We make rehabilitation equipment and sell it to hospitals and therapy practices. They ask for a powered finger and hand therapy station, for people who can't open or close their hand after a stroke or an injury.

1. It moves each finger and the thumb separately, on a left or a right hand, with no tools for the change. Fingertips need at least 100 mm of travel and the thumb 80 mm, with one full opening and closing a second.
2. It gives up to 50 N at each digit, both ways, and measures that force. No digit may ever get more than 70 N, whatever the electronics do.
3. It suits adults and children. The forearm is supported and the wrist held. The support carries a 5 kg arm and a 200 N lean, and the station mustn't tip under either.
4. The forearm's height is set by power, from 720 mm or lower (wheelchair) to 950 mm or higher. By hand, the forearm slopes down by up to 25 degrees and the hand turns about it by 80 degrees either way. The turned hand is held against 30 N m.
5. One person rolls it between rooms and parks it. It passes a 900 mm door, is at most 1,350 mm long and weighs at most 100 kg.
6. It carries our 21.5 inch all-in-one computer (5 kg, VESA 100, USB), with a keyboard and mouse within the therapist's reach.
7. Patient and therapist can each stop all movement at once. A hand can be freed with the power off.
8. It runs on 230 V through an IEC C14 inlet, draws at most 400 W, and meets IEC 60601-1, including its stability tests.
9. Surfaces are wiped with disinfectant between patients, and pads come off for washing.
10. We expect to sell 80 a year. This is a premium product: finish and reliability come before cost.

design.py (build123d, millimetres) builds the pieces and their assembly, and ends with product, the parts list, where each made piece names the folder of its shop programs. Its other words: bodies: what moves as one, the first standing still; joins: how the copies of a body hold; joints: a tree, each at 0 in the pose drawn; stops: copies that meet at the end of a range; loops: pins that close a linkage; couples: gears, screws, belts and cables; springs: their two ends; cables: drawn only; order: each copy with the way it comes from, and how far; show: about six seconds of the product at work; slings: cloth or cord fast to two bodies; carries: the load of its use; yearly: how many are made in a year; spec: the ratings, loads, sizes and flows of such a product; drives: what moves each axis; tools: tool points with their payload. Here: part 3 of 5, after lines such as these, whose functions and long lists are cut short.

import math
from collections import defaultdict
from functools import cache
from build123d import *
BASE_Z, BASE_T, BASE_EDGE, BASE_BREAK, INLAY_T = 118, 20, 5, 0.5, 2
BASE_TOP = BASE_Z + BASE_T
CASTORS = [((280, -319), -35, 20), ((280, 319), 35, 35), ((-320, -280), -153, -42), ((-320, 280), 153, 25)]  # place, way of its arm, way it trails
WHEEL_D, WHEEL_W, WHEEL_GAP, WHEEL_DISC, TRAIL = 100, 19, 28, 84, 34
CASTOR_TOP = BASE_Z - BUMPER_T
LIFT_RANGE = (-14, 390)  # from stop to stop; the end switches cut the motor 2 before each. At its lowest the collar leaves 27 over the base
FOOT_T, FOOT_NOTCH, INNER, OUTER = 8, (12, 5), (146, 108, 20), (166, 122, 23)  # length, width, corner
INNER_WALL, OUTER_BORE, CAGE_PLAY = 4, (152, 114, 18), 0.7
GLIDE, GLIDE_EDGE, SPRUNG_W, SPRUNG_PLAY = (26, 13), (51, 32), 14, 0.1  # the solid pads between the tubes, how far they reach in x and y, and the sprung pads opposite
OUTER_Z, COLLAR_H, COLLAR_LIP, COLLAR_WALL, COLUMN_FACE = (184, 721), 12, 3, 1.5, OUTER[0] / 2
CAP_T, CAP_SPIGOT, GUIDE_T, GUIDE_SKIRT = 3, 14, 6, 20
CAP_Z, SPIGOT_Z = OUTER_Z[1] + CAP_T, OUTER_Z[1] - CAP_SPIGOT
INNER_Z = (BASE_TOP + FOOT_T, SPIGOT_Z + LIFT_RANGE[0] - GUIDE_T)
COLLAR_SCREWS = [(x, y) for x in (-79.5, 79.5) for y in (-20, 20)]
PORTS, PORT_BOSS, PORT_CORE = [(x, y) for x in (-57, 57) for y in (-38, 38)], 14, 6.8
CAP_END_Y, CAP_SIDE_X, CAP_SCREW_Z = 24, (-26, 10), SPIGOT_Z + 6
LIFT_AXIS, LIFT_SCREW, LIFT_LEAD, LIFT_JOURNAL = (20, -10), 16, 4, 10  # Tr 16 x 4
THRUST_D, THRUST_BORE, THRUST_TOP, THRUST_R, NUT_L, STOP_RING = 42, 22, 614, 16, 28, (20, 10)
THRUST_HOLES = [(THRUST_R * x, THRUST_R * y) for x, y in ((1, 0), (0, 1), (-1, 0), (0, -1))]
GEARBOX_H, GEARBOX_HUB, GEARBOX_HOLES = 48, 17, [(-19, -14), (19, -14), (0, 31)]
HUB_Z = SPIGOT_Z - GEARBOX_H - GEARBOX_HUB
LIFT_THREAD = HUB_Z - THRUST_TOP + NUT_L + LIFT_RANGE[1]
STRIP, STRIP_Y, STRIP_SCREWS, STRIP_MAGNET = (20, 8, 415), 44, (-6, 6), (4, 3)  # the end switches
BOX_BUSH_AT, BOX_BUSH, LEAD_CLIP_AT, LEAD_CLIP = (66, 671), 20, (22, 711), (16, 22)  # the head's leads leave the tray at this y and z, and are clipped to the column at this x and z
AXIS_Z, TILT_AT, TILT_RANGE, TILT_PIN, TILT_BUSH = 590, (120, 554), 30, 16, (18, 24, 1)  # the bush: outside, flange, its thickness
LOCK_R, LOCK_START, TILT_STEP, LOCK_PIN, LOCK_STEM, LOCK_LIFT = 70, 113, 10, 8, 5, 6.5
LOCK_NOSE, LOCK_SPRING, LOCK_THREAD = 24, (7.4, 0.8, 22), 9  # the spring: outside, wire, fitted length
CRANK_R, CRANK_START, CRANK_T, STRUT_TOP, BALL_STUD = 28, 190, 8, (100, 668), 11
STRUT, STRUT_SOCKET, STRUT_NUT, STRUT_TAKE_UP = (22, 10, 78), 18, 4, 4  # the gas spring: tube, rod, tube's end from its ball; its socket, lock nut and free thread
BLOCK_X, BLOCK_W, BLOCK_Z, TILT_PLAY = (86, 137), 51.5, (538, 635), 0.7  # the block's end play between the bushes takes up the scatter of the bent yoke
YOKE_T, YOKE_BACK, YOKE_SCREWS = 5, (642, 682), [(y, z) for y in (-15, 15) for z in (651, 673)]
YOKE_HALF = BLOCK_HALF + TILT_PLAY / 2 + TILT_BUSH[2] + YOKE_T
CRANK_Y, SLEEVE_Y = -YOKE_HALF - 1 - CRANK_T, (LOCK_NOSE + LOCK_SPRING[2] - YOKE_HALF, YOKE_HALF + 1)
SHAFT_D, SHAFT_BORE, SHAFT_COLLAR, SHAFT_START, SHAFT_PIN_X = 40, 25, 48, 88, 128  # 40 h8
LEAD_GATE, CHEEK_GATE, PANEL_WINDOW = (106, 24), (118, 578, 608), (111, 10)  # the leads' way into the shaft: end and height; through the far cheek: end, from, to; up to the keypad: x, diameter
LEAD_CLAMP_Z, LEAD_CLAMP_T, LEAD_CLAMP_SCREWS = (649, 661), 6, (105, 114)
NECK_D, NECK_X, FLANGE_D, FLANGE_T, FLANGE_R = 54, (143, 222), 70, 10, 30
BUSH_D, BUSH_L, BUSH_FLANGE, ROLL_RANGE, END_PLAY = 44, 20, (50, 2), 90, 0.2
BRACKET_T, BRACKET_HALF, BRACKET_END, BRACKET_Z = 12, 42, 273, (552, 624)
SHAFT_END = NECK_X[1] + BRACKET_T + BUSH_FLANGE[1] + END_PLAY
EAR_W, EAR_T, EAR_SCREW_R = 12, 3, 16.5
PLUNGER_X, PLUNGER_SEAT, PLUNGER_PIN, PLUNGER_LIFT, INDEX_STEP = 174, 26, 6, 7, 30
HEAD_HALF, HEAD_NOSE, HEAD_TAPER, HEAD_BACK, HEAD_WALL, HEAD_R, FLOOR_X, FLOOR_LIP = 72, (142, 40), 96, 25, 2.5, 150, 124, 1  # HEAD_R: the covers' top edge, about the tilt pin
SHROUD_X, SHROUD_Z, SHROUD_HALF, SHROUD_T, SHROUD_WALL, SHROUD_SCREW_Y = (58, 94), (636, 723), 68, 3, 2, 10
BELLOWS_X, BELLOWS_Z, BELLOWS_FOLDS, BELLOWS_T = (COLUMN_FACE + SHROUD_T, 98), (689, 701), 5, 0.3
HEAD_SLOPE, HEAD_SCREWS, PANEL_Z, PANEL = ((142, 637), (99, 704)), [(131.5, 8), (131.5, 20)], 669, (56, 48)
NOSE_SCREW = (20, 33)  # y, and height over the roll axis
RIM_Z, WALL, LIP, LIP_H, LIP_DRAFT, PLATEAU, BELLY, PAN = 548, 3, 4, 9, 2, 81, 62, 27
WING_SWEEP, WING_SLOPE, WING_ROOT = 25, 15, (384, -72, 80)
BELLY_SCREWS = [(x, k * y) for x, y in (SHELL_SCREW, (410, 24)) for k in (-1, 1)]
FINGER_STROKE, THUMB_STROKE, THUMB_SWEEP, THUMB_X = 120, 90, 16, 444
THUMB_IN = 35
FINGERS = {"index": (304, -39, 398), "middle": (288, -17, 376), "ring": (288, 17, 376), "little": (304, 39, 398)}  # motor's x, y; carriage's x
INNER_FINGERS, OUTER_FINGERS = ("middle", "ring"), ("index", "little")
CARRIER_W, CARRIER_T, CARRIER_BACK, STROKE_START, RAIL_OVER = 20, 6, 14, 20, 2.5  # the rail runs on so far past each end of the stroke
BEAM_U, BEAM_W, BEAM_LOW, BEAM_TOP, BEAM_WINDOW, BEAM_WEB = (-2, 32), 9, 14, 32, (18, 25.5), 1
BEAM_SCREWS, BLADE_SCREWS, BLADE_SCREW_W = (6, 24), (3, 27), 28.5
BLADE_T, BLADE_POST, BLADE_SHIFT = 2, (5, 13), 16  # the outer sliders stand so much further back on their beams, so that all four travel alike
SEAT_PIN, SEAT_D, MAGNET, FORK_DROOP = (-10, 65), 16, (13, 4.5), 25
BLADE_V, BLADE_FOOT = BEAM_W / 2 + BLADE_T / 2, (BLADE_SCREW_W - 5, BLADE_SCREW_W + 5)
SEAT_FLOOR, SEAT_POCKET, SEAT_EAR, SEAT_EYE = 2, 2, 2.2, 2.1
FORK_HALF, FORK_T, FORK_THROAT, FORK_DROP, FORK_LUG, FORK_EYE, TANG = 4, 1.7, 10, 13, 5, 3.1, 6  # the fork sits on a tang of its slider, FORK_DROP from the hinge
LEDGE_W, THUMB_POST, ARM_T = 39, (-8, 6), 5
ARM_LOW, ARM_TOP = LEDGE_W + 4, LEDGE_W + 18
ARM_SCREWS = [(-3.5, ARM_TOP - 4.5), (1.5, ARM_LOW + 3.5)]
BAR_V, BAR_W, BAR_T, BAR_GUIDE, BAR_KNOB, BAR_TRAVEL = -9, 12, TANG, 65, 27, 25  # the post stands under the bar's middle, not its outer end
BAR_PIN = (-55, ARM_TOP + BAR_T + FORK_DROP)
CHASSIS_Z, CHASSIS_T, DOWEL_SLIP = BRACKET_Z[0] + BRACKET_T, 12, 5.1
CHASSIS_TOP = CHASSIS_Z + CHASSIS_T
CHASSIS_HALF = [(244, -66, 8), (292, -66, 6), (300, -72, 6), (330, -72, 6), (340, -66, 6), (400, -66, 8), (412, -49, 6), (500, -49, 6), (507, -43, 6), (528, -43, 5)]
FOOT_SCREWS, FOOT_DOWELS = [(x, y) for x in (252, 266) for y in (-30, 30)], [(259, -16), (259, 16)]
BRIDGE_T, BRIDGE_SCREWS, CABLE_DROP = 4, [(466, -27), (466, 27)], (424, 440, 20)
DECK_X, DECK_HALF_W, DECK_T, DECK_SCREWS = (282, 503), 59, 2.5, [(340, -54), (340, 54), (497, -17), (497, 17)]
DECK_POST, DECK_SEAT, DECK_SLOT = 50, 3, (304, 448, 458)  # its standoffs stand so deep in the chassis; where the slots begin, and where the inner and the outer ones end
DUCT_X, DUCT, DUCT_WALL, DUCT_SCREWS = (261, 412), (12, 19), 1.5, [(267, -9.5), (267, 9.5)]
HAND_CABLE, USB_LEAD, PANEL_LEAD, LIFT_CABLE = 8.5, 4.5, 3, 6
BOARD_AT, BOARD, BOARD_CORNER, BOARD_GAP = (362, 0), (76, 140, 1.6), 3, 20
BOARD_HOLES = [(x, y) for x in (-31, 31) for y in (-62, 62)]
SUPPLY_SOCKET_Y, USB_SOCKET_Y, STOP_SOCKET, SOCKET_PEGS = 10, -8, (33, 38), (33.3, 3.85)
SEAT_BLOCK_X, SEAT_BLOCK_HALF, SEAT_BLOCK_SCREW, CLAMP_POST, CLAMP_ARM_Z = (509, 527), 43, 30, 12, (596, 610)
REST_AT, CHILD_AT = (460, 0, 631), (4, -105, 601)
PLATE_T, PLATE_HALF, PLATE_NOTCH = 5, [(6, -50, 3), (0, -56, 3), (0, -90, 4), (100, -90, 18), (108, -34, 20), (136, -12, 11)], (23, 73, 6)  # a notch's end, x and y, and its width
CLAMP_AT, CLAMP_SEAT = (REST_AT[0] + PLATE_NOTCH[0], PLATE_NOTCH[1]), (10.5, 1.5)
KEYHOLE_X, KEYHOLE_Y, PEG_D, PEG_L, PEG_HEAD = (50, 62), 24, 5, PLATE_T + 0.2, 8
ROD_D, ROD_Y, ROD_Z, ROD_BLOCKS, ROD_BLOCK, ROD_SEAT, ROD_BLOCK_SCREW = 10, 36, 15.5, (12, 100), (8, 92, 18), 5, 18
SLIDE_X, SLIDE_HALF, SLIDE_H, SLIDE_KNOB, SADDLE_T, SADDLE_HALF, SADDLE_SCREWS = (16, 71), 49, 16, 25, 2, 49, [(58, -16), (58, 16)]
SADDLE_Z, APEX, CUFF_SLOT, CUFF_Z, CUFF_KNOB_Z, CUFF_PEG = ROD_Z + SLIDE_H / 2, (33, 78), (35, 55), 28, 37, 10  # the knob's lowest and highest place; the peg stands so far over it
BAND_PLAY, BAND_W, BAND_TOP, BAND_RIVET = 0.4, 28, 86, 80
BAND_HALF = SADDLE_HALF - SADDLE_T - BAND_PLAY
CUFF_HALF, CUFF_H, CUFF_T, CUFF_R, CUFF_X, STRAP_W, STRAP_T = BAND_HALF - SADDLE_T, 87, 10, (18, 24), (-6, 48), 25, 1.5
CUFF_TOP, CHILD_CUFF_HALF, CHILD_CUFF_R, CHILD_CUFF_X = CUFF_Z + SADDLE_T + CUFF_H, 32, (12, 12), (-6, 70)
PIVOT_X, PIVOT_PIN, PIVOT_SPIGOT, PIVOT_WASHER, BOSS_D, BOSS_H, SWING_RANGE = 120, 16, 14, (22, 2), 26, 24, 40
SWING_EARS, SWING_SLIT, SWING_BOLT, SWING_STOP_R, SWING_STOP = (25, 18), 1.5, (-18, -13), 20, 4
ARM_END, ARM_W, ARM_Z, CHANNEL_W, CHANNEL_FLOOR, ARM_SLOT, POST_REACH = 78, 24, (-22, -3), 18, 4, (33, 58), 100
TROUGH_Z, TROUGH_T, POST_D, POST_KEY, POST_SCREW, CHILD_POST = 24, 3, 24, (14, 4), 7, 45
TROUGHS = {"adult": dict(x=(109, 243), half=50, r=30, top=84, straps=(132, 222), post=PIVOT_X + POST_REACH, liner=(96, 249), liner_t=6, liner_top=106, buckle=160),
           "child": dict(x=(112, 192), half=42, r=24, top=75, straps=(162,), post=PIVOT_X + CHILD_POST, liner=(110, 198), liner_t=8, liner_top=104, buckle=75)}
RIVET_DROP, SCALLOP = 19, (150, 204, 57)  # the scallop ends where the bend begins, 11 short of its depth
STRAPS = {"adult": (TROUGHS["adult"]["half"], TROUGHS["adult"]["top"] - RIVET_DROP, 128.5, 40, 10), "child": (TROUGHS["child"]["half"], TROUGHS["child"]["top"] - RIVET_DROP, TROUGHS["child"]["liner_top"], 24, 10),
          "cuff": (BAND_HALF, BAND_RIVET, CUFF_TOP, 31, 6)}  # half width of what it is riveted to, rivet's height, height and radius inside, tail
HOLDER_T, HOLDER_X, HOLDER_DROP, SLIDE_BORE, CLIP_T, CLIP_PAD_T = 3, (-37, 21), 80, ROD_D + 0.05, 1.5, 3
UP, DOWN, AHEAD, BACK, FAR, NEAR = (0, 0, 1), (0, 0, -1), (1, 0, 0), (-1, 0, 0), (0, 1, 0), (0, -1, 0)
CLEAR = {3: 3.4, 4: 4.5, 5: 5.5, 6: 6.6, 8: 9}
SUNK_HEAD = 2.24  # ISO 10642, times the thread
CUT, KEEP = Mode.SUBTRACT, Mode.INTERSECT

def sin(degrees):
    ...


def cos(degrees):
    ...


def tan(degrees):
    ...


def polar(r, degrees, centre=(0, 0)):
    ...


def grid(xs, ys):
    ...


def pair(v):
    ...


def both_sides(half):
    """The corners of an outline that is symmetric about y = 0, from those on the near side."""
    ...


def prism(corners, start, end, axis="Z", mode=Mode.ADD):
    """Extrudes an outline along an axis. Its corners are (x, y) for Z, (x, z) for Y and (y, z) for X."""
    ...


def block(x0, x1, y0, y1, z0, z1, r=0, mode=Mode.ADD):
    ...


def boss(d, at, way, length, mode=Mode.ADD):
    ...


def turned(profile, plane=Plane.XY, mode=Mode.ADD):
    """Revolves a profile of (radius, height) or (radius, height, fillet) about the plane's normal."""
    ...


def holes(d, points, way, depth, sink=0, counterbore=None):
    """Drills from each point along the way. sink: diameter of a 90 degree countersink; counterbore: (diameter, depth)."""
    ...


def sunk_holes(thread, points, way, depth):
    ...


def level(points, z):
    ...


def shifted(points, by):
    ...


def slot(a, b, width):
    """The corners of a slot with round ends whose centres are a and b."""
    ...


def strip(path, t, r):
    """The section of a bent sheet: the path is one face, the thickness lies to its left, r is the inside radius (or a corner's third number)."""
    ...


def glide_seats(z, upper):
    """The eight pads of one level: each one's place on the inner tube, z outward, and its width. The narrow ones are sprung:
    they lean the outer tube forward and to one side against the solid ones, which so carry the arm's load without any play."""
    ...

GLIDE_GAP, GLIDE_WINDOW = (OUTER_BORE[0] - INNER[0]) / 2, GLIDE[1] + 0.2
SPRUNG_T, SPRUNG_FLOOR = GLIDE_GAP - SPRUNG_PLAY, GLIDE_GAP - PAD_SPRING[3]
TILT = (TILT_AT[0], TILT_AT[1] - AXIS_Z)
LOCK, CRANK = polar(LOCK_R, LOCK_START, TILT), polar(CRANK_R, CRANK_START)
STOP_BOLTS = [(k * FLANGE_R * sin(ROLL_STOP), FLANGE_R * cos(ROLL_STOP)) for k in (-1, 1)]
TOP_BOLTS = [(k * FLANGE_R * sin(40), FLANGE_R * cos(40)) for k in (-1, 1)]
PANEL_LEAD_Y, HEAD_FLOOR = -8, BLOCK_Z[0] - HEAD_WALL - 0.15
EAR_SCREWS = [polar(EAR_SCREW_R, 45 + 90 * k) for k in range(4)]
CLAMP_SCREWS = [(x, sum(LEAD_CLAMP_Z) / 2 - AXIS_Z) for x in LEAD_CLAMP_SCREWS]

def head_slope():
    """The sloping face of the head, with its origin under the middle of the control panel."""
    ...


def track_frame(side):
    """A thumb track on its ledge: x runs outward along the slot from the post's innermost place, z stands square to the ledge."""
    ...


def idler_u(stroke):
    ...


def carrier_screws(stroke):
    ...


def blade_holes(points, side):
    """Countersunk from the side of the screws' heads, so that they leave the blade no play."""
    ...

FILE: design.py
def make_finger_slider(side):
    """Its foot has a pair of holes for an inner slide and a pair for an outer one. The fork sits on the slanted face of its head, so that the fingertip can curl under the seat."""
    (a, b), (low, high), toe, heel = BLADE_POST, BLADE_FOOT, BEAM_U[0], BEAM_U[1] + BLADE_SHIFT
    eye, face = (polar(r, FORK_DROOP, SEAT_PIN) for r in (FORK_DROP + TANG / 2, FORK_DROP))
    chin, brow = (polar(FORK_HALF + 0.5, FORK_DROOP + k * 90, face) for k in (-1, 1))
    with BuildPart() as slider:
        prism([(toe, low, 2), (heel, low, 2), (heel, high, 2), (b, high, 2), (b, brow[1] + (b - brow[0]) * tan(FORK_DROOP), 3), (*brow, 0.5), polar((a - chin[0]) / sin(FORK_DROOP), FORK_DROOP - 90, chin) + (3,),
               (a, high, 1.5), (toe, high, 2)], 0, BLADE_T)
        blade_holes([(u + shift, BLADE_SCREW_W) for u in BLADE_SCREWS for shift in (0, BLADE_SHIFT)], side)
        holes(FORK_EYE, [(*eye, 0)], UP, BLADE_T)
    return slider.part


def make_thumb_slider(side):
    (a, b), heel, (low, high) = THUMB_POST, BEAM_U[1], BLADE_FOOT
    with BuildPart() as slider:
        prism([(a, low, 2), (heel, low, 2), (heel, high, 2), (b, high, 1), (b, ARM_TOP, 4), (a, ARM_TOP, 4)], 0, BLADE_T)
        blade_holes([(u, BLADE_SCREW_W) for u in BLADE_SCREWS] + ARM_SCREWS, side)
    return slider.part


def make_thumb_arm(side):
    face, (v0, v1), (a, b), outer = BEAM_W / 2, (BAR_V - BAR_W / 2, BAR_V + BAR_W / 2), THUMB_POST, BAR_GUIDE + 6
    with BuildPart() as arm:
        prism([(a, v0, 3), (outer, v0, 3), (outer, v1, 3), (b, v1, 3.5), (b, face), (a, face)], ARM_TOP - ARM_T, ARM_TOP)
        block(a, b, v1 - 1, face, ARM_LOW, ARM_TOP)
        holes(3, [(u, face, w) for u, w in ARM_SCREWS], NEAR, 7)
        holes(3, [(BAR_GUIDE, BAR_V, ARM_TOP)], DOWN, ARM_T)
        holes(4, [(BAR_KNOB, BAR_V, ARM_TOP)], DOWN, ARM_T)
        if side > 0:
            mirror(about=Plane.XZ, mode=Mode.REPLACE)
    return arm.part


def make_thumb_bar():
    """It ends in a tang, which the seat's fork straddles."""
    u, half, blade = BAR_PIN[0], BAR_W / 2, BLADE_T / 2
    with BuildPart() as bar:
        prism(both_sides([(u - 6, -blade), (u + 9, -blade, 5), (u + 17, -half, 5), (BAR_GUIDE + 7, -half, 3)]), 0, BAR_T)
        prism(slot((BAR_KNOB - BAR_TRAVEL + 0.15, 0), (BAR_GUIDE - 0.15, 0), 4.3), 0, BAR_T, mode=CUT)
        holes(FORK_EYE, [(u, blade, BAR_T / 2)], NEAR, BLADE_T)
    return bar.part


def make_shoulder_screw(thread, length, d, shoulder, head):
    with BuildPart() as screw:
        turned([(0, -shoulder - length), (thread / 2, -shoulder - length), (thread / 2, -shoulder), (d / 2, -shoulder), (d / 2, 0), (head / 2, 0), (head / 2, 1.8, 0.8), (0, 1.8)])
        block(*pair(head), -0.4, 0.4, 0.9, 2, mode=CUT)
    return screw.part


def make_thumb_screw(thread, length, collar, knob=15):
    """A knurled knob on a screw; its collar bears on the work."""
    with BuildPart() as screw:
        turned([(0, -length), (thread / 2 - 0.4, -length), (thread / 2, 0.4 - length), (thread / 2, 0), (4, 0), (4, collar), (knob / 2 - 1.5, collar + 1), (knob / 2, collar + 5), (knob / 2, collar + 12, 2), (0, collar + 12)])
        holes(1.4, [(*polar(knob / 2 + 0.2, 30 * k), collar + 4) for k in range(12)], UP, 9)
    return screw.part


def make_magnet_seat():
    """Its origin is on its hinge, level with its rim. It turns all round with the fingertip, and its ears stay under the magnet's top. The magnet lifts off at about 55 N."""
    r, pocket, low = SEAT_D / 2, MAGNET[0] / 2 + 0.1, -SEAT_POCKET - SEAT_FLOOR
    with BuildPart() as seat:
        turned([(0, low), (r, low), (r, SEAT_EAR), (pocket, SEAT_EAR), (pocket, -SEAT_POCKET), (0, -SEAT_POCKET)])
        for k in (-1, 1):
            block(*sorted((k * SEAT_EAR, k * SEAT_D)), *pair(SEAT_D), 0, SEAT_EAR, mode=CUT)
        holes(SEAT_EYE, [(0, -r, 0)], FAR, SEAT_D)
    return seat.part


FORK_GAP = SEAT_D / 2 + 0.15


def make_seat_fork():
    """Its origin is on the seat's hinge; its throat is deep enough for the seat to turn all round."""
    side, low, eye, tip = FORK_GAP + FORK_T, -FORK_DROP - TANG - 1, -FORK_DROP - TANG / 2, SEAT_EAR + 0.1
    with BuildPart() as fork:
        prism([(-FORK_HALF, low, 2), (FORK_HALF, low, 2), (FORK_HALF, -FORK_THROAT, 3), (tip - 0.3, tip, 2), (0.3 - tip, tip, 2), (-FORK_HALF, -FORK_THROAT, 3)], *pair(side), "Y")
        block(*pair(SEAT_D), *pair(FORK_GAP), -FORK_THROAT, 3, mode=CUT)
        for k in (-1, 1):
            block(*pair(SEAT_D), *sorted((k * FORK_LUG, k * SEAT_D)), low, 0.5 - FORK_DROP, mode=CUT)
        block(*pair(SEAT_D), *pair(BLADE_T / 2), low, -FORK_DROP, mode=CUT)
        holes(2, [(0, -side, 0)], FAR, 2 * side)
        holes(FORK_EYE, [(0, FORK_LUG, eye)], NEAR, FORK_LUG)
        holes(3, [(0, -FORK_LUG, eye)], FAR, FORK_LUG)
    return fork.part


# ======== Chassis of the hand unit
def thumb_frame(side):
    """Where a thumb's slide lies in the product."""
    track = track_frame(side)
    motor = track.from_local_coords((-STROKE_START - sum(THUMB_POST) / 2, side * BLADE_V, -LEDGE_W))
    return Plane(motor + Vector(0, 0, RIM_Z), x_dir=track.x_dir, z_dir=track.z_dir)


def make_chassis():
    top, mid = CHASSIS_T, sum(SEAT_BLOCK_X) / 2
    with BuildPart() as plate:
        prism(both_sides(CHASSIS_HALF), 0, top)
        prism(both_sides([(273, -32, 13), (289, -36, 4), (289, -54, 13), (323, -54, 10), (323, -24, 8), (307, -20, 8)]), 0, top, mode=CUT)  # the motors hang through here
        prism(slot((CABLE_DROP[0], 0), (CABLE_DROP[1], 0), CABLE_DROP[2]), 0, top, mode=CUT)
        for x, y, _ in FINGERS.values():
            holes(CLEAR[4], [(x + u, y, 0) for u in carrier_screws(FINGER_STROKE)], UP, top, counterbore=(8, 5))
            holes(13, [(x + idler_u(FINGER_STROKE), y, 0)], UP, top)
        holes(6, level(FOOT_SCREWS, 0), UP, top)
        holes(DOWEL_SLIP, level(FOOT_DOWELS, 0), UP, top, sink=DOWEL_SLIP + 1)
        holes(5, level(BRIDGE_SCREWS, 0), UP, top)
        holes(4, level(BELLY_SCREWS, 0), UP, top)
        holes(3, level(DECK_SCREWS, top), DOWN, top, counterbore=(8, DECK_SEAT))
        holes(3, level(shifted(BOARD_HOLES, BOARD_AT), 0), UP, top)
        holes(3, level(DUCT_SCREWS, 0), UP, top)
        holes(CLEAR[6], [(mid, y, 0) for y in pair(SEAT_BLOCK_SCREW)], UP, top)
    return plate.part


def bridge_screws(side):
    return [thumb_frame(side).from_local_coords((u, 0, -CARRIER_T)) for u in carrier_screws(THUMB_STROKE)]


def make_thumb_bridge():
    seat = bridge_screws(1)[0]
    knee, tip = seat.Y - (CHASSIS_Z - seat.Z) / tan(WING_SLOPE), bridge_screws(1)[1].Y + 11
    drop = (tip - knee) * tan(WING_SLOPE)
    with BuildPart() as bridge:
        prism(strip([(tip, -drop), (knee, 0), (-knee, 0), (-tip, -drop)], BRIDGE_T, BRIDGE_T), 400, 500, "X")
        prism(both_sides([(454, -110, 20), (447, -155, 20), (457, -tip - 5), (482, -tip - 5), (474, -150, 20), (474, -80, 10), (478, -70, 10)]), -50, 5, mode=KEEP)
        holes(CLEAR[5], level(BRIDGE_SCREWS, 0), DOWN, BRIDGE_T)
        for side in (-1, 1):
            holes(CLEAR[4], [p - Vector(0, 0, CHASSIS_Z) for p in bridge_screws(side)], -thumb_frame(side).z_dir, BRIDGE_T)
    return bridge.part


def make_deck():
    """It lies close under the shell's window, whose edge is then too low to trap a finger against a slider."""
    start, inner, outer = DECK_SLOT
    with BuildPart() as deck:
        block(*DECK_X, *pair(DECK_HALF_W), 0, DECK_T, 5)
        for name, (_, y, _) in FINGERS.items():
            v = y - math.copysign(BLADE_V, y)
            prism(slot((start, v), (outer if name in OUTER_FINGERS else inner, v), BLADE_T + 1.5), 0, DECK_T, mode=CUT)
        sunk_holes(3, level(DECK_SCREWS, DECK_T), DOWN, DECK_T)
    return deck.part


def make_cable_duct():
    """It covers the two leads between the slides. Its throat grips the hand cable, to which the USB lead is laced."""
    (x0, x1), (width, high) = DUCT_X, DUCT
    with BuildPart() as duct:
        prism(arch(width / 2, 0, high, DUCT_WALL, 1), x0, x1, "X")
        block(x0, x0 + 12, *pair(13.5), 0, 3, 3)
        block(x0, x0 + 12, *pair(width / 2 - 1), 0, high - 1)
        block(x0, x0 + 12, *pair(HAND_CABLE / 2), 0, high - DUCT_WALL, mode=CUT)
        holes(CLEAR[3], level(DUCT_SCREWS, 0), UP, 3)
    return duct.part


def make_seat_block():
    """The rest's plate lies on its bar; its two posts hold the plate's front edge down."""
    (x0, x1), half, (x, y), r = SEAT_BLOCK_X, SEAT_BLOCK_HALF, CLAMP_AT, CLAMP_POST / 2
    low, high, top = (z - CHASSIS_TOP for z in (*CLAMP_ARM_Z, REST_AT[2]))
    with BuildPart() as seat:
        block(x0, x1, *pair(half), 0, top)
        prism(both_sides([(x0, -half - 5, 7), (x - r - 8, -y + 1, r), (x - 1, -y - r - 5, r), (x1, -half - 15, 7)]), low, high)
        for v in pair(y):
            boss(CLAMP_POST, (x, v, high), UP, top - high)
        holes(6, [((x0 + x1) / 2, v, 0) for v in pair(SEAT_BLOCK_SCREW)], UP, 18)
        holes(5, [(x, v, top) for v in pair(y)], DOWN, 14)
    return seat.part


def make_standoff(thread, length):
    with BuildPart() as standoff:
        with BuildSketch():
            RegularPolygon(thread * 0.75 + 0.5, 6, major_radius=False)
        extrude(amount=length)
        boss(thread, (0, 0, 0), DOWN, 5.5)
        holes(thread, [(0, 0, length)], DOWN, 9)
    return standoff.part


def make_controller_board():
    with BuildPart() as board:
        block(*pair(BOARD[0] / 2), *pair(BOARD[1] / 2), 0, BOARD[2], BOARD_CORNER)
        holes(3.2, level(BOARD_HOLES, 0), UP, BOARD[2])
        holes(3, [(SOCKET_PEGS[0], SUPPLY_SOCKET_Y + y, 0) for y in pair(SOCKET_PEGS[1])], UP, BOARD[2])  # Micro-Fit 3.0, 10 ways
    return board.part


# ======== Arm rests (origin under the middle of the plate's front edge)
SWING_STOPS = [polar(SWING_STOP_R, 180 + k * (SWING_RANGE + math.degrees(math.asin((SWING_EARS[1] + SWING_STOP) / 2 / SWING_STOP_R))), (PIVOT_X, 0)) for k in (-1, 1)]


def make_rest_plate():
    """Its notches slide under the two clamp screws, whose collars then sink into the seats. The keyholes hang it on the holder."""
    x, y, width = PLATE_NOTCH
    with BuildPart() as plate:
        prism(both_sides(PLATE_HALF), 0, PLATE_T)
        for k in (-1, 1):
            prism(slot((-5, k * y), (x, k * y), width), 0, PLATE_T, mode=CUT)
            holes(CLAMP_SEAT[0], [(x, k * y, PLATE_T)], DOWN, CLAMP_SEAT[1])
            prism(slot((KEYHOLE_X[0] + 0.15, k * KEYHOLE_Y), (KEYHOLE_X[1], k * KEYHOLE_Y), PEG_D + 0.3), 0, PLATE_T, mode=CUT)
            holes(PEG_HEAD + 1, [(KEYHOLE_X[1], k * KEYHOLE_Y, 0)], UP, PLATE_T)
        holes(PIVOT_SPIGOT, [(PIVOT_X, 0, PLATE_T)], DOWN, PLATE_T, sink=PIVOT_SPIGOT + 5)  # the weld fills this chamfer
        sunk_holes(4, level(grid(ROD_BLOCKS, pair(ROD_BLOCK_SCREW)), 0), UP, PLATE_T)
        holes(SWING_STOP, level(SWING_STOPS, 0), UP, PLATE_T)
    return plate.part


def make_clamp_screw():  # DIN 464 M5x12
    with BuildPart() as screw:
        turned([(0, -12), (2, -12), (2.5, -11.5), (2.5, 0), (5, 0), (5, 7.5), (10, 7.5, 0.4), (10, 11.5, 0.4), (0, 11.5)])
    return screw.part


def make_rod_block():
    length, width, high = ROD_BLOCK
    with BuildPart() as part:
        block(*pair(length / 2), *pair(width / 2), 0, high)
        holes(ROD_D, [(length / 2, y, ROD_Z - PLATE_T) for y in pair(ROD_Y)], BACK, ROD_SEAT, sink=ROD_D + 0.8)
        holes(4, [(0, y, 0) for y in pair(ROD_BLOCK_SCREW)], UP, 11)
    return part.part


ROD_X = (ROD_BLOCKS[0] + ROD_BLOCK[0] / 2 - ROD_SEAT, ROD_BLOCKS[1] - ROD_BLOCK[0] / 2 + ROD_SEAT)


def make_guide_rod():
    r, length = ROD_D / 2 - 0.02, ROD_X[1] - ROD_X[0] - 0.1
    with BuildPart() as rod:
        turned([(0, 0), (r - 0.5, 0), (r, 0.5), (r, length - 0.5), (r - 0.5, length), (0, length)])
    return rod.part


def make_wrist_slide():
    x0, x1 = SLIDE_X
    with BuildPart() as slide:
        block(x0, x1, *pair(SLIDE_HALF), *pair(SLIDE_H / 2))
        holes(SLIDE_BORE, [(x0, y, 0) for y in pair(ROD_Y)], AHEAD, x1 - x0, sink=ROD_D + 1)
        for k in (-1, 1):
            holes(5, [((x0 + x1) / 2, k * SLIDE_HALF, 0)], (0, -k, 0), SLIDE_HALF - ROD_Y)
        holes(4, level(SADDLE_SCREWS, SLIDE_H / 2), DOWN, 10)
    return slide.part


def channel(half, low, high, t, r):
    """The section of a U that opens upward."""
    return strip([(-half, high), (-half, low), (half, low), (half, high)], t, r)


def arch(half, low, high, t, r):
    """The section of a U that opens downward."""
    return strip([(half, low), (half, high), (-half, high), (-half, low)], t, r)


def make_wrist_saddle():
    (x0, x1), (x, top) = SLIDE_X, APEX
    with BuildPart() as saddle:
        prism(channel(SADDLE_HALF, SADDLE_Z, top, SADDLE_T, SADDLE_T), x0 - 3, x1 - 2, "X")
        prism([(x0 - 3, SADDLE_Z), (x1 - 2, SADDLE_Z), (x1 - 2, SADDLE_Z + 7), (x, top, 7), (x0 - 3, SADDLE_Z + 7)], *pair(SADDLE_HALF), "Y", KEEP)
        prism(slot((x, CUFF_SLOT[0] + 0.15), (x, CUFF_SLOT[1] + CUFF_PEG - 0.15), PEG_D + 0.3), *pair(SADDLE_HALF), "Y", CUT)
        holes(CLEAR[4], level(SADDLE_SCREWS, SADDLE_Z), UP, SADDLE_T)
    return saddle.part


def make_cuff_band():
    """A knob and a peg on each side run in the saddle's slot, so that it can't pitch; the knobs spring its legs over the play. Its ears take the strap's rivets."""
    x, half = APEX[0], BAND_W / 2
    with BuildPart() as band:
        prism(channel(BAND_HALF, CUFF_Z, BAND_TOP, SADDLE_T, SADDLE_T), x - half, x + half, "X")
        prism([(x - half, CUFF_Z), (x + half, CUFF_Z), (x + half, BAND_TOP, 8), (x - half, BAND_TOP, 8)], *pair(BAND_HALF), "Y", KEEP)
        for d, z in ((6.4, CUFF_KNOB_Z), (4, CUFF_KNOB_Z + CUFF_PEG), (4.1, BAND_RIVET)):  # for M5 clinch nuts, pegs and rivets
            holes(d, [(x, -BAND_HALF, z)], FAR, 2 * BAND_HALF)
    return band.part


def wrap(half, low, high, t, radii):
    """The section of a pad that closes over the limb; radii: inside, below and above."""
    below, above = radii
    return strip([(-1, high), (-half, high), (-half, low, below), (half, low, below), (half, high), (1, high)], t, above)


def make_cuff_pad(half, radii, xs):
    """It opens along its top."""
    with BuildPart() as pad:
        prism(wrap(half, CUFF_Z + SADDLE_T, CUFF_TOP, CUFF_T, radii), *xs, "X")
        if half == CUFF_HALF:
            holes(8, [(APEX[0], -half, BAND_RIVET - 2)], FAR, 2 * half)
    return pad.part


def make_hand_clip():
    """It closes the child's cuff in place of a strap: its forked legs are pushed down under the two knobs, and lift out when these are slack."""
    x, half, low, top = APEX[0], SADDLE_HALF + CLIP_T, CUFF_KNOB_Z - 6, CUFF_TOP + CLIP_PAD_T + CLIP_T
    with BuildPart() as clip:
        prism(arch(half, low, top, CLIP_T, 3), -6, x + 8, "X")
        prism([(-6, top), (-6, top - 14, 6), (x - 8, 60, 10), (x - 8, low, 2), (x + 8, low, 2), (x + 8, 66, 10), (6, top - 10, 3), (6, top)], *pair(half), "Y", KEEP)
        prism(both_sides([(0, -24), (6, -24), (6, -13, 6), (54, -11, 10)]), top - CLIP_T, top)
        prism(slot((x, 0), (x, 60), PEG_D + 0.3), *pair(half), "Y", CUT)
    return clip.part


def make_clip_pad():
    with BuildPart() as pad:
        prism(both_sides([(4, -18, 3), (60, -16, 14)]), 0, CLIP_PAD_T)
    return pad.part


ARM_FLOOR = ARM_Z[0] + CHANNEL_FLOOR


def make_swing_arm():
    """Its origin is where the pivot meets the plate. The lever draws its slit boss shut on the pin: 2 N m there hold about 12 N m."""
    (reach, width), (x, z), low = SWING_EARS, SWING_BOLT, -0.1 - BOSS_H
    with BuildPart() as arm:
        boss(BOSS_D, (0, 0, -0.1), DOWN, BOSS_H)
        block(0, ARM_END, *pair(ARM_W / 2), low, ARM_Z[1])
        block(-reach, 0, *pair(width / 2), low, -0.1, 2)
        fillet([e for e in arm.edges().filter_by(Axis.Z) if -BOSS_D / 2 < e.center().X < -BOSS_D / 4 and e.length > 10], 3.5)
        block(BOSS_D / 2 + 4, ARM_END + 10, *pair(CHANNEL_W / 2), ARM_FLOOR, 0, 3.5, CUT)
        prism(slot((ARM_SLOT[0] + 0.15, 0), (ARM_SLOT[1] - 0.15, 0), 6.3), -BOSS_H - 1, 0, mode=CUT)
        holes(PIVOT_PIN, [(0, 0, -0.1)], DOWN, BOSS_H, sink=PIVOT_PIN + 0.8)
        block(-reach, 0, *pair(SWING_SLIT / 2), low, 0, mode=CUT)
        holes(CLEAR[6], [(x, width / 2, z)], NEAR, width / 2)
        holes(6, [(x, -width / 2, z)], FAR, width / 2)
    return arm.part


def make_pivot_pin():
    """Its spigot is welded into the plate from above, and the seam is ground flush."""
    r, spigot, length = PIVOT_PIN / 2 - 0.02, PIVOT_SPIGOT / 2 - 0.02, BOSS_H + 0.2
    with BuildPart() as pin:
        turned([(0, PLATE_T), (spigot, PLATE_T), (spigot, 0), (r, 0), (r, 0.4 - length), (r - 0.4, -length), (0, -length)])
        holes(6, [(0, 0, -length)], UP, 13)
    return pin.part


def make_washer(bore, outside, t):
    with BuildPart() as washer:
        boss(outside, (0, 0, 0), UP, t)
        holes(bore, [(0, 0, 0)], UP, t)
    return washer.part


def make_trough_arm():
    """Its origin is on its post's axis, level with the plate's underside."""
    stud = ARM_SLOT[0] - POST_REACH
    with BuildPart() as arm:
        boss(BOSS_D, (0, 0, ARM_Z[1]), DOWN, BOSS_H - 3)
        block(stud - 11, 0, *pair(CHANNEL_W / 2 - 0.1), ARM_FLOOR, ARM_Z[1], 4)
        fillet([e for e in arm.edges().filter_by(Axis.Z) if -BOSS_D / 2 < e.center().X < -BOSS_D / 4 and e.length > 10], 4)
        block(-BOSS_D / 2 - 1, BOSS_D, *pair(POST_KEY[0] / 2), ARM_Z[1] - POST_KEY[1], 0, 3.5, CUT)
        holes(CLEAR[6], [(0, 0, ARM_Z[1])], DOWN, BOSS_H)
        holes(6, [(stud, 0, ARM_Z[1])], DOWN, BOSS_H)
    return arm.part


def make_trough_post(low, groove):
    """Its two flats reach down to low, and stand in a groove of that width, so that the trough can't turn."""
    with BuildPart() as post:
        turned([(0, low), (POST_D / 2 - 0.5, low), (POST_D / 2, low + 0.5), (POST_D / 2, TROUGH_Z), (0, TROUGH_Z)])
        for k in (-1, 1):
            block(*pair(POST_D), *sorted((k * (groove / 2 - 0.05), k * POST_D)), low, ARM_Z[1] + 0.2, mode=CUT)
        holes(6, [(0, 0, low)], UP, 14)
        holes(4, [(x, 0, TROUGH_Z) for x in pair(POST_SCREW)], DOWN, 9)
    return post.part


def make_post_knob():
    with BuildPart() as knob:
        turned([(0, -28), (2.5, -28), (3, -27.5), (3, 0), (12.5, 0), (12, 15, 6), (0, 15)])
    return knob.part


def make_star_knob():
    with BuildPart() as knob:
        turned([(0, -18), (2.5, -18), (3, -17.5), (3, 0), (6, 0), (6, 6), (13, 8, 1), (13, 14, 2), (0, 15)])
        holes(9, [(*polar(14, 60 * k + 30), 0) for k in range(6)], UP, 16)
    return knob.part


def make_trough(size):
    s = TROUGHS[size]
    (x0, x1), top, (a, b, low) = s["x"], s["top"], SCALLOP
    dip = [(b, top, 10), (b, low, 19), (a, low, 19), (a, top, 10)] if size == "adult" else []
    with BuildPart() as trough:
        prism(channel(s["half"], TROUGH_Z, top, TROUGH_T, s["r"]), x0, x1, "X")
        prism([(x0, TROUGH_Z), (x1, TROUGH_Z), (x1, top, 18), *dip, (x0, top, 18)], *pair(s["half"]), "Y", KEEP)
        holes(CLEAR[4], [(s["post"] + x, 0, TROUGH_Z) for x in pair(POST_SCREW)], UP, TROUGH_T)
        holes(4.1, [(x, -s["half"], top - RIVET_DROP) for x in s["straps"]], FAR, 2 * s["half"])
    return trough.part


def make_liner(size):
    s = TROUGHS[size]
    (x0, x1), half, low, t, top = s["liner"], s["half"] - TROUGH_T, TROUGH_Z + TROUGH_T, s["liner_t"], s["liner_top"]
    with BuildPart() as liner:
        if size == "adult":
            prism(channel(half, low, top, t, s["r"] - t), x0, x1, "X")
            prism([(x0, low), (x1, low), (x1, top, 22), (x0, top - 8, 26)], *pair(half), "Y", KEEP)
        else:
            prism(wrap(half, low, top, t, [s["r"] - t] * 2), x0, x1, "X")
        holes(8, [(x, -half, s["top"] - RIVET_DROP) for x in s["straps"]], FAR, 2 * half)
        holes(9, [(s["post"] + x, 0, low) for x in pair(POST_SCREW)], UP, t)
    return liner.part


def make_strap(name, flap):
    """A strap's two halves: loop tape from the far rivet, and over it a flap of hook tape from the near one."""
    (side, rivet, high, r, tail), t = STRAPS[name], STRAP_T
    half, top = side + t, high + t
    path = [(half + t, rivet + tail - 2), (half + t, top + t, r + t), (-half, top + t), (-half, rivet - tail)] if flap else [(half, rivet - tail), (half, top), (r + t - half, top)]
    with BuildPart() as strap:
        prism(strip(path, t, r), *pair(STRAP_W / 2), "X")
        holes(4.1, [(0, -half if flap else side, rivet)], FAR, t)
    return strap.part


def buckle_seat(size, x):
    """On one of the flap's two bends; z points outward."""
    (side, _, high, r, _), turn = STRAPS[size], TROUGHS[size]["buckle"]
    outside = r + STRAP_T * (1 if turn > 90 else 2)
    return (x, *polar(outside, turn, (math.copysign(side - r, cos(turn)), high + 2 * STRAP_T - outside))), (0, cos(turn), sin(turn))


def make_buckle():
    with BuildPart() as buckle:
        block(*pair(STRAP_W / 2 + 3), -9, 9, -0.2, 2.8, 3)
        for k in (-1, 1):
            block(*pair(STRAP_W / 2 + 0.3), *sorted((k * 2, k * 6)), -0.2, 2.8, 1, CUT)
    return buckle.part


def make_rest_holder():
    """It hangs on the column's side; the rest that isn't in use hangs on its two pegs, far enough out for the adult one's knobs."""
    (x0, x1), (x, y, z), wall = HOLDER_X, CHILD_AT, -OUTER[1] / 2
    low, top, wide = z - HOLDER_DROP, CAP_SCREW_Z + 10, x + KEYHOLE_Y + 9
    with BuildPart() as holder:
        prism(strip([(wall - HOLDER_T, top), (wall - HOLDER_T, z + 8), (y, z - 16), (y, low)], HOLDER_T, HOLDER_T), x0, wide, "X")
        prism([(x0, top, 5), (x0, low, 5), (wide, low, 5), (wide, z - 30, 5), (x1, z - 30, 4), (x1, top, 5)], y - 1, wall + 1, "Y", KEEP)
        holes(CLEAR[6], [(u, wall, CAP_SCREW_Z) for u in CAP_SIDE_X], NEAR, HOLDER_T)
        holes(4, [(x + v, y, z - KEYHOLE_X[0]) for v in pair(KEYHOLE_Y)], FAR, HOLDER_T)
    return holder.part


# ======== Standard parts
SCREW_NORMS = {"Cap screw": "ISO4762", "Button screw": "ISO7380", "Sunk screw": "ISO10642", "Set screw": "ISO4026", "Tapping screw": "TAPPING"}
CAP_HEADS, BUTTON_HEADS, KEYS = {3: 5.5, 4: 7, 5: 8.5, 6: 10, 8: 13}, {3: 5.7, 4: 7.6, 5: 9.5, 6: 10.5}, {3: 2, 4: 2.5, 4.2: 2.5, 5: 3, 6: 4, 8: 5}

def make_screw(kind, d, length):
    r, tip = d / 2, min(0.12 * d, 0.6)
    if kind == "Cap screw":
        head = [(r, 0), (CAP_HEADS[d] / 2, 0), (CAP_HEADS[d] / 2, 0.9 * d), (CAP_HEADS[d] / 2 - 0.1 * d, d), (0, d)]
    elif kind == "Button screw":
        head = [(r, 0), (BUTTON_HEADS[d] / 2, 0), (BUTTON_HEADS[d] / 2, 0.08 * d), (0.68 * d, 0.38 * d, d / 2), (0.38 * d, 0.55 * d), (0, 0.55 * d)]
    elif kind == "Sunk screw":
        head = [(r, r - SUNK_HEAD * r), (SUNK_HEAD * r, 0), (0, 0)]
    elif kind == "Set screw":
        head = [(r, 0), (0, 0)]
    else:
        head = [(r, 0), (4, 0), (4, 2), (2.6, 3.5), (0, 3.5)]
    with BuildPart() as screw:
        turned([(0, -length), (r - tip, -length), (r, tip - length), *head])
        with BuildSketch(Plane.XY.offset(head[-1][1])):
            RegularPolygon(KEYS[d] / (2.6 if kind == "Set screw" else 2), 6, major_radius=False)
        extrude(amount=-0.4 * d, mode=CUT)
    return screw.part


def make_e_clip(groove, outside, t):
    with BuildPart() as clip:
        turned([(groove / 2, 0), (outside / 2, 0), (outside / 2, t), (groove / 2, t)])
        block(0, outside, *pair(0.42 * groove), 0, t, mode=CUT)
    return clip.part


def make_nut(d, across, high):
    with BuildPart() as nut:
        with BuildSketch():
            RegularPolygon(across / 2, 6, major_radius=False)
            Circle(d / 2, mode=CUT)
        extrude(amount=high)
    return nut.part


def make_spring_pin(d, length):
    """Drawn a little over its hole, which squeezes it."""
    with BuildPart() as pin:
        turned([(0.3 * d, 0), (0.4 * d, 0), (d / 2 + 0.025, 0.2 * d), (d / 2 + 0.025, length - 0.2 * d), (0.4 * d, length), (0.3 * d, length)])
    return pin.part


def make_dowel(d, length):
    with BuildPart() as pin:
        boss(d + 0.01, (0, 0, 0), UP, length)
        chamfer(pin.edges().filter_by(GeomType.CIRCLE), 0.15)
    return pin.part


def make_clinch_nut(d, shank, body, high):
    with BuildPart() as nut:
        turned([(d / 2, -0.9), (shank / 2, -0.9), (shank / 2, 0), (body / 2, 0), (body / 2, high), (d / 2, high)])
    return nut.part


def make_rivet(grip):
    with BuildPart() as rivet:
        turned([(0, -grip - 2.4), (2.6, -grip - 2, 2), (3.5, -grip), (2, -grip), (2, 0), (3.5, 0), (2.6, 2, 2), (0, 2.4)])
    return rivet.part


def make_magnet(d, high):
    with BuildPart() as magnet:
        boss(d, (0, 0, 0), UP, high)
        chamfer(magnet.edges().filter_by(GeomType.CIRCLE), 0.2)
    return magnet.part


# ======== Where every copy goes, and in which order
PLACES, BODIES, SCREWS = defaultdict(list), defaultdict(list, base=[]), {}
ORDER, JOINS, JOINTS, STOPS, PINS, SPRINGS, SLINGS, COUPLES, DRIVES = [], [], [], [], [], [], [], [], []
WORLD = Plane.XY
# The castors' stems, the ball studs, the lock knob, every set screw, and all screws of the slides, the neck and the arm rests go in with medium threadlocker.


def place(name, body, at):
    PLACES[name].append(at.location if isinstance(at, Plane) else at)
    BODIES[body].append(f"{name}-{len(PLACES[name])}")
    return BODIES[body][-1]


def way_in(frame, way):
    return frame.from_local_coords(way) - frame.origin


def spot(frame, point, way=UP, across=None):
    """The place at a point of a frame, with its z along the way."""
    return Plane(frame.from_local_coords(point), x_dir=way_in(frame, across or (FAR if abs(way[0]) > 0.9 else AHEAD)), z_dir=way_in(frame, way))


def put(steps, copies, way, travel):
    steps.append({"put": list(copies), "from": [round(v, 5) for v in way], "travel": travel})


def fit(steps, name, body, at, way, travel):
    copy = place(name, body, at)
    put(steps, [copy], way, travel)
    return copy


def lay(steps, name, body, at):
    """A band or belt, which is wound into place."""
    steps.append({"put": [place(name, body, at)], "in_place": "wound"})
    return steps[-1]["put"][0]


def fasten(steps, kind, d, length, body, points, way, frame=WORLD, travel=0):
    """Screws whose heads bear at the points; way: where they come from."""
    size = f"{d}x{length}" if kind == "Tapping screw" else f"M{d}x{length}"
    SCREWS[f"{kind} {size}"] = (kind, d, length, f"{SCREW_NORMS[kind]} {size}")
    copies = [place(f"{kind} {size}", body, Plane(frame.from_local_coords(p), z_dir=way_in(frame, way))) for p in points]
    put(steps, copies, way_in(frame, way), travel or length + 4)
    return copies


def aside(steps, name, way, travel):
    """The steps of a group that is built on the bench and then put in."""
    steps.append({"group": name, "steps": []})
    bench = steps[-1]["steps"]
    put(steps, ["@" + name], way, travel)
    return bench


def joint(name, kind, on, moves, at, axis, span=None, **more):
    JOINTS.append({"name": name, "type": kind, "on": on, "moves": moves, "at": list(at), "axis": list(axis), **({"range": list(span)} if span else {}), **more})


def ends(name, span, low, high=None):
    STOPS.extend({"joint": name, "at": at, "between": list(between)} for at, between in zip(span, (low, high or low)))


def build_base():
    plate = fit(ORDER, "Base plate", "base", Pos(0, 0, BASE_Z), UP, 50)
    JOINS.append([fit(ORDER, "Base inlay", "base", Pos(0, 0, BASE_TOP), UP, 20), plate, "glue"])
    for n, (at, arm, trail) in enumerate(CASTORS, 1):
        JOINS.append([fit(ORDER, "Bumper", "base", Pos(*at, CASTOR_TOP) * Rot(0, 0, arm), DOWN, 20), plate, "glue"])
        fit(ORDER, "Castor spacer", "base", Pos(*at, CASTOR_TOP), DOWN, 20)
        fork, axle = Plane(Pos(*at) * Rot(0, 0, trail)), (TRAIL, 0, WHEEL_D / 2)
        hub = WHEEL_GAP / 2 + WHEEL_W - 3
        put(ORDER, [place("Castor stem", "base", fork), place("Castor housing", f"castor {n}", fork), place("Castor pedal", f"castor {n}", fork), place("Castor wheels", f"wheel {n}", spot(fork, axle)),
                    *(place("Castor disc", f"wheel {n}", spot(fork, (TRAIL, k * hub, WHEEL_D / 2), (0, k, 0))) for k in (-1, 1))], DOWN, 40)
        joint(f"swivel {n}", "hinge", "base", f"castor {n}", (*at, CASTOR_TOP - 10), UP)
        joint(f"wheel {n}", "hinge", f"castor {n}", f"wheel {n}", fork.from_local_coords(axle), fork.y_dir)


def build_pads(steps, upper):
    """The upper pads stay on the inner tube and the lower ones go with the outer: 100 apart at full height. Grease keeps each in its window until the tubes are joined."""
    body, z = ("base", INNER_Z[1] - GLIDE[1] / 2) if upper else ("lift", OUTER_Z[0] + GLIDE[1] / 2)
    for seat, width in glide_seats(z, upper):
        face = spot(seat, (0, 0, GLIDE_GAP), DOWN) if upper else seat  # where it slides
        if width == SPRUNG_W:
            fit(steps, "Pad spring", body, face.offset(SPRUNG_FLOOR), -face.z_dir, 6)
        fit(steps, "Sprung pad" if width == SPRUNG_W else "Glide pad", body, face, -face.z_dir, 6)


def build_column():
    bench, thrust, ring_z = aside(ORDER, "column", UP, 20), shifted(THRUST_HOLES, LIFT_AXIS), HUB_Z - LIFT_THREAD
    fit(bench, "Column foot", "base", Pos(0, 0, BASE_TOP), UP, 20)
    fit(bench, "Thrust tube", "base", Pos(*LIFT_AXIS, INNER_Z[0]), UP, 20)
    fasten(bench, "Sunk screw", 5, 18, "base", level(thrust, BASE_TOP), DOWN)
    drive = aside(bench, "lead screw", UP, 450)
    nut, screw = place("Lift nut", "base", Pos(*LIFT_AXIS, THRUST_TOP)), place("Lift screw", "lift screw", Pos(*LIFT_AXIS, HUB_Z))
    put(drive, [nut, screw], UP, 20)
    ring = fit(drive, "Stop ring", "lift screw", Pos(*LIFT_AXIS, ring_z), DOWN, 15)
    JOINS.append([fit(drive, "Cross pin", "lift screw", spot(WORLD, (LIFT_AXIS[0], LIFT_AXIS[1] - 10, ring_z - STOP_RING[1] / 2), FAR), NEAR, 30), ring, "press"])
    fasten(bench, "Cap screw", 5, 20, "base", level(thrust, THRUST_TOP + 10), UP)
    motor, hub = place("Lift motor", "lift", Pos(*LIFT_AXIS, SPIGOT_Z)), place("Lift hub", "lift screw", Pos(*LIFT_AXIS, HUB_Z))
    put(bench, [motor, hub], UP, 30)
    JOINS.append([fit(bench, "Cross pin", "lift screw", spot(WORLD, (LIFT_AXIS[0], LIFT_AXIS[1] - 10, HUB_Z + 8), FAR), NEAR, 30), hub, "press"])
    tubes = aside(bench, "tubes", UP, 580)
    fit(tubes, "Outer tube", "lift", Pos(0, 0, OUTER_Z[0]), UP, 20)
    fit(tubes, "Column collar", "lift", Pos(0, 0, OUTER_Z[0]), DOWN, 30)
    fasten(tubes, "Sunk screw", 3, 10, "lift", level(COLLAR_SCREWS, OUTER_Z[0] - COLLAR_LIP), DOWN)
    build_pads(tubes, False)
    inner = aside(tubes, "inner tube", UP, 590)
    fit(inner, "Inner tube", "base", Pos(0, 0, INNER_Z[0]), UP, 20)
    cage = aside(inner, "top guide", UP, 45)
    guide = fit(cage, "Top guide", "base", Pos(0, 0, INNER_Z[1]), UP, 20)
    JOINS.append([fit(cage, "Column magnet", "base", spot(WORLD, (0, INNER[1] / 2 - INNER_WALL, INNER_Z[1] + GUIDE_T / 2), FAR), NEAR, 6), guide, "glue"])
    fasten(inner, "Sunk screw", 8, 25, "base", level(PORTS, INNER_Z[1] + GUIDE_T), UP)
    build_pads(inner, True)
    top = aside(bench, "cap", UP, STRIP[2] + 30)
    cap = fit(top, "Column cap", "lift", Pos(0, 0, OUTER_Z[1]), UP, 20)
    fit(top, "Switch strip", "lift", Pos(0, STRIP_Y, SPIGOT_Z), DOWN, 10)
    fasten(top, "Cap screw", 4, 20, "lift", [(x, STRIP_Y, CAP_Z - 8) for x in STRIP_SCREWS], UP)
    fasten(bench, "Cap screw", 6, 20, "lift", level(shifted(GEARBOX_HOLES, LIFT_AXIS), CAP_Z - 8), UP)  # with the screw run out, so that the motor stands over the tubes
    fasten(bench, "Sunk screw", 6, 20, "lift", [(COLUMN_FACE, y, CAP_SCREW_Z) for y in pair(CAP_END_Y)], AHEAD)
    fasten(ORDER, "Cap screw", 8, 45, "base", level(PORTS, BASE_Z), DOWN)
    joint("lift", "slide", "base", "lift", (0, 0, sum(OUTER_Z) / 2), UP, LIFT_RANGE)
    joint("lift screw", "hinge", "lift", "lift screw", (*LIFT_AXIS, HUB_Z + 30), UP)
    ends("lift", LIFT_RANGE, (cap, guide), (ring, nut))
    COUPLES.append({"follows": "lift screw", "drive": "lift", "ratio": 360 / LIFT_LEAD, "between": [screw, nut], "unit": True})
    # 3 N m at 200 rpm on a self-locking Tr 16 x 4 of 35% efficiency; the screw holds the load without a brake
    DRIVES.append({"joint": "lift", "by": [motor, hub], "rated": 1500, "peak": 2500, "speed": 13, "brake": False})


HEAD = Plane((0, 0, AXIS_Z))


def build_gas_spring(steps):
    """It pushes the crank down with 1000 N, which balances the hand unit; with an arm on the rest its oil lets the unit sink slowly."""
    y = CRANK_Y - BALL_STUD
    top, foot = Vector(STRUT_TOP[0], y, STRUT_TOP[1]), Vector(TILT_AT[0] + CRANK[0], y, TILT_AT[1] + CRANK[1])
    along = (foot - top).normalized()
    upper, lower = Plane(top, x_dir=along, z_dir=NEAR), Plane(foot, x_dir=-along, z_dir=NEAR)
    put(steps, [place("Upper ball stud", "lift", upper), place("Gas tube", "gas tube", upper), place("Gas rod", "gas rod", lower), place("Lower ball stud", "tilt", lower)], NEAR, 20)
    joint("gas tube", "hinge", "lift", "gas tube", top, FAR)
    joint("gas rod", "slide", "gas tube", "gas rod", top + along * (STRUT[2] - 5), -along, (-3, 17))
    PINS.append({"between": ["gas rod", "tilt"], "at": list(foot), "axis": list(FAR)})


def build_head():
    head, pivot, lock = aside(ORDER, "head", AHEAD, 30), lambda y, way: spot(HEAD, (TILT[0], y, TILT[1]), way), lambda y: spot(HEAD, (LOCK[0], y, LOCK[1]), FAR)
    yoke = fit(head, "Tilt yoke", "lift", HEAD, AHEAD, 30)
    JOINS.extend([fit(head, "Tilt bush", "lift", pivot(k * (YOKE_HALF - YOKE_T), (0, k, 0)), (0, -k, 0), 10), yoke, "press"] for k in (-1, 1))
    bench = aside(head, "tilt block", AHEAD, 80)
    tilt_block = fit(bench, "Tilt block", "tilt", HEAD, UP, 20)
    JOINS.append([fit(bench, "Roll shaft", "tilt", HEAD, AHEAD, 60), tilt_block, "glue"])  # a sliding fit, turned until the set screw drops in, with retaining compound
    fasten(bench, "Set screw", 6, 20, "tilt", [(SHAFT_PIN_X, 0, AXIS_Z + 34)], UP)
    JOINS.append([fit(bench, "Lead grip", "tilt", Pos(PANEL_WINDOW[0], 0, BLOCK_Z[1]), UP, 12), tilt_block, "press"])
    bench = aside(head, "crank", NEAR, 80)
    pin = fit(bench, "Tilt pin", "tilt", pivot(0, FAR), NEAR, 20)
    JOINS.append([fit(bench, "Tilt crank", "tilt", spot(HEAD, (TILT[0], CRANK_Y, TILT[1]), FAR, (CRANK[0], 0, CRANK[1])), NEAR, 10), pin, "weld"])
    JOINS.append([fit(head, "Crank pin", "tilt", spot(HEAD, (TILT[0] - 15, 0, TILT[1]), AHEAD), AHEAD, 35), tilt_block, "press"])
    sleeve = fit(head, "Lock sleeve", "tilt", lock(SLEEVE_Y[0]), FAR, 25)
    JOINS.append([sleeve, tilt_block, "press"])
    spring = fit(head, "Lock spring", "tilt", lock(LOCK_NOSE - YOKE_HALF), NEAR, 50)
    bolt = fit(head, "Lock pin", "tilt lock", lock(-YOKE_HALF), NEAR, 80)
    SPRINGS.append({"copy": spring, "from": ["tilt", list(lock(SLEEVE_Y[0]).origin)], "to": ["tilt lock", list(lock(LOCK_NOSE - YOKE_HALF).origin)]})
    build_gas_spring(head)
    fasten(ORDER, "Button screw", 6, 12, "lift", [(COLUMN_FACE + YOKE_T, y, z) for y, z in YOKE_SCREWS], AHEAD)
    fit(ORDER, "Lead clamp", "lift", HEAD, FAR, 40)
    fasten(ORDER, "Button screw", 4, 12, "lift", [(x, YOKE_HALF + LEAD_CLAMP_T, z) for x, z in CLAMP_SCREWS], FAR, HEAD)
    JOINS.append([fit(ORDER, "Lead clip", "lift", spot(WORLD, (LEAD_CLIP_AT[0], OUTER[1] / 2, LEAD_CLIP_AT[1]), FAR), FAR, 20), "Outer tube-1", "glue"])
    shroud = fit(ORDER, "Head shroud", "lift", HEAD, AHEAD, 60)
    fasten(ORDER, "Sunk screw", 4, 8, "lift", [(BELLOWS_X[0], y, CAP_SCREW_Z) for y in pair(SHROUD_SCREW_Y)], AHEAD)
    covers = [fit(ORDER, name, "tilt", HEAD, (0, side, 0), 100) for side, name in ((-1, "Head cover near"), (1, "Head cover far"))]
    fasten(ORDER, "Button screw", 4, 10, "tilt", [(x, k * y, HEAD_FLOOR) for x, y in HEAD_SCREWS for k in (-1, 1)], DOWN)
    fasten(ORDER, "Button screw", 4, 12, "tilt", [(HEAD_NOSE[0], y, NOSE_SCREW[1]) for y in pair(NOSE_SCREW[0])], AHEAD, HEAD)
    bellows = fit(ORDER, "Bellows", "lift", HEAD, UP, 40)
    JOINS.extend([bellows, wall, "glue"] for wall in (shroud, *covers))
    SLINGS.append([bellows, "lift", "tilt"])
    slope = head_slope()
    panel = fit(ORDER, "Control panel", "tilt", Pos(0, 0, AXIS_Z) * slope.offset(-0.8).location, slope.z_dir, 15)
    JOINS.append([panel, covers[0], "glue"])
    knob = fit(ORDER, "Lock knob", "tilt lock", lock(SLEEVE_Y[1]), FAR, 50)
    # Let go, the pin drops into the next hole; under the weight of an arm it binds, until a hand takes that weight.
    joint("tilt", "hinge", "lift", "tilt", pivot(0, FAR).origin, FAR, (0, TILT_RANGE), after={"tilt lock": LOCK_LIFT}, holds_by=[bolt, yoke])
    joint("tilt lock", "slide", "tilt", "tilt lock", lock(-15).origin, FAR, (0, LOCK_LIFT))
    ends("tilt", (0, TILT_RANGE), (sleeve, yoke))
    ends("tilt lock", (0, LOCK_LIFT), (knob, sleeve), (bolt, sleeve))

    bench, face = aside(ORDER, "neck", AHEAD, 110), NECK_X[1] + BRACKET_T
    neck = fit(bench, "Neck", "hand", HEAD, UP, 20)
    JOINS.append([fit(bench, "Roll bush", "hand", spot(HEAD, (NECK_X[0], 0, 0), AHEAD), BACK, 30), neck, "press"])
    bracket = fit(bench, "Neck bracket", "hand", HEAD, AHEAD, 20)
    stops = fasten(bench, "Cap screw", 5, 18, "hand", [(face, *p) for p in STOP_BOLTS], AHEAD, HEAD)
    fasten(bench, "Sunk screw", 5, 18, "hand", [(face, *p) for p in TOP_BOLTS], AHEAD, HEAD)
    JOINS.append([fit(bench, "Roll bush", "hand", spot(HEAD, (face, 0, 0), BACK), AHEAD, 30), neck, "press"])
    washer = fit(ORDER, "Stop washer", "tilt", spot(HEAD, (SHAFT_END, 0, 0), AHEAD), AHEAD, 60)
    fasten(ORDER, "Button screw", 3, 10, "tilt", [(SHAFT_END + EAR_T, *p) for p in EAR_SCREWS], AHEAD, HEAD)
    JOINS.append([fit(ORDER, "Cable bush", "tilt", spot(HEAD, (SHAFT_END, 0, 0), AHEAD), AHEAD, 20), washer, "snap"])
    JOINS.extend([fit(ORDER, "Foot pin", "hand", Pos(*p, BRACKET_Z[0]), UP, 20), bracket, "press"] for p in FOOT_DOWELS)
    seat = spot(HEAD, (PLUNGER_X, 0, PLUNGER_SEAT))
    knob = place("Plunger knob", "plunger", seat)
    put(ORDER, [place("Plunger body", "hand", seat), knob], UP, 25)
    joint("roll", "hinge", "tilt", "hand", (NECK_X[0] + 40, 0, AXIS_Z), AHEAD, pair(ROLL_RANGE), after={"plunger": PLUNGER_LIFT}, holds_by=[knob, "Roll shaft-1"])
    joint("plunger", "slide", "hand", "plunger", seat.origin, UP, (0, PLUNGER_LIFT))
    ends("roll", pair(ROLL_RANGE), (stops[0], washer), (stops[1], washer))


SLIDES = {name: (Plane((x, y, CHASSIS_TOP + CARRIER_T)), FINGER_STROKE, at - x, 1 if y < 0 else -1) for name, (x, y, at) in FINGERS.items()}
SLIDES |= {name: (thumb_frame(side), THUMB_STROKE, STROKE_START + THUMB_IN, -side) for name, side in (("near thumb", -1), ("far thumb", 1))}  # frame, stroke, carriage's u, side of the slider


def blade_u(name):
    """Where a slider's origin lies on its carriage."""
    return -BLADE_SHIFT if name in OUTER_FINGERS else 0
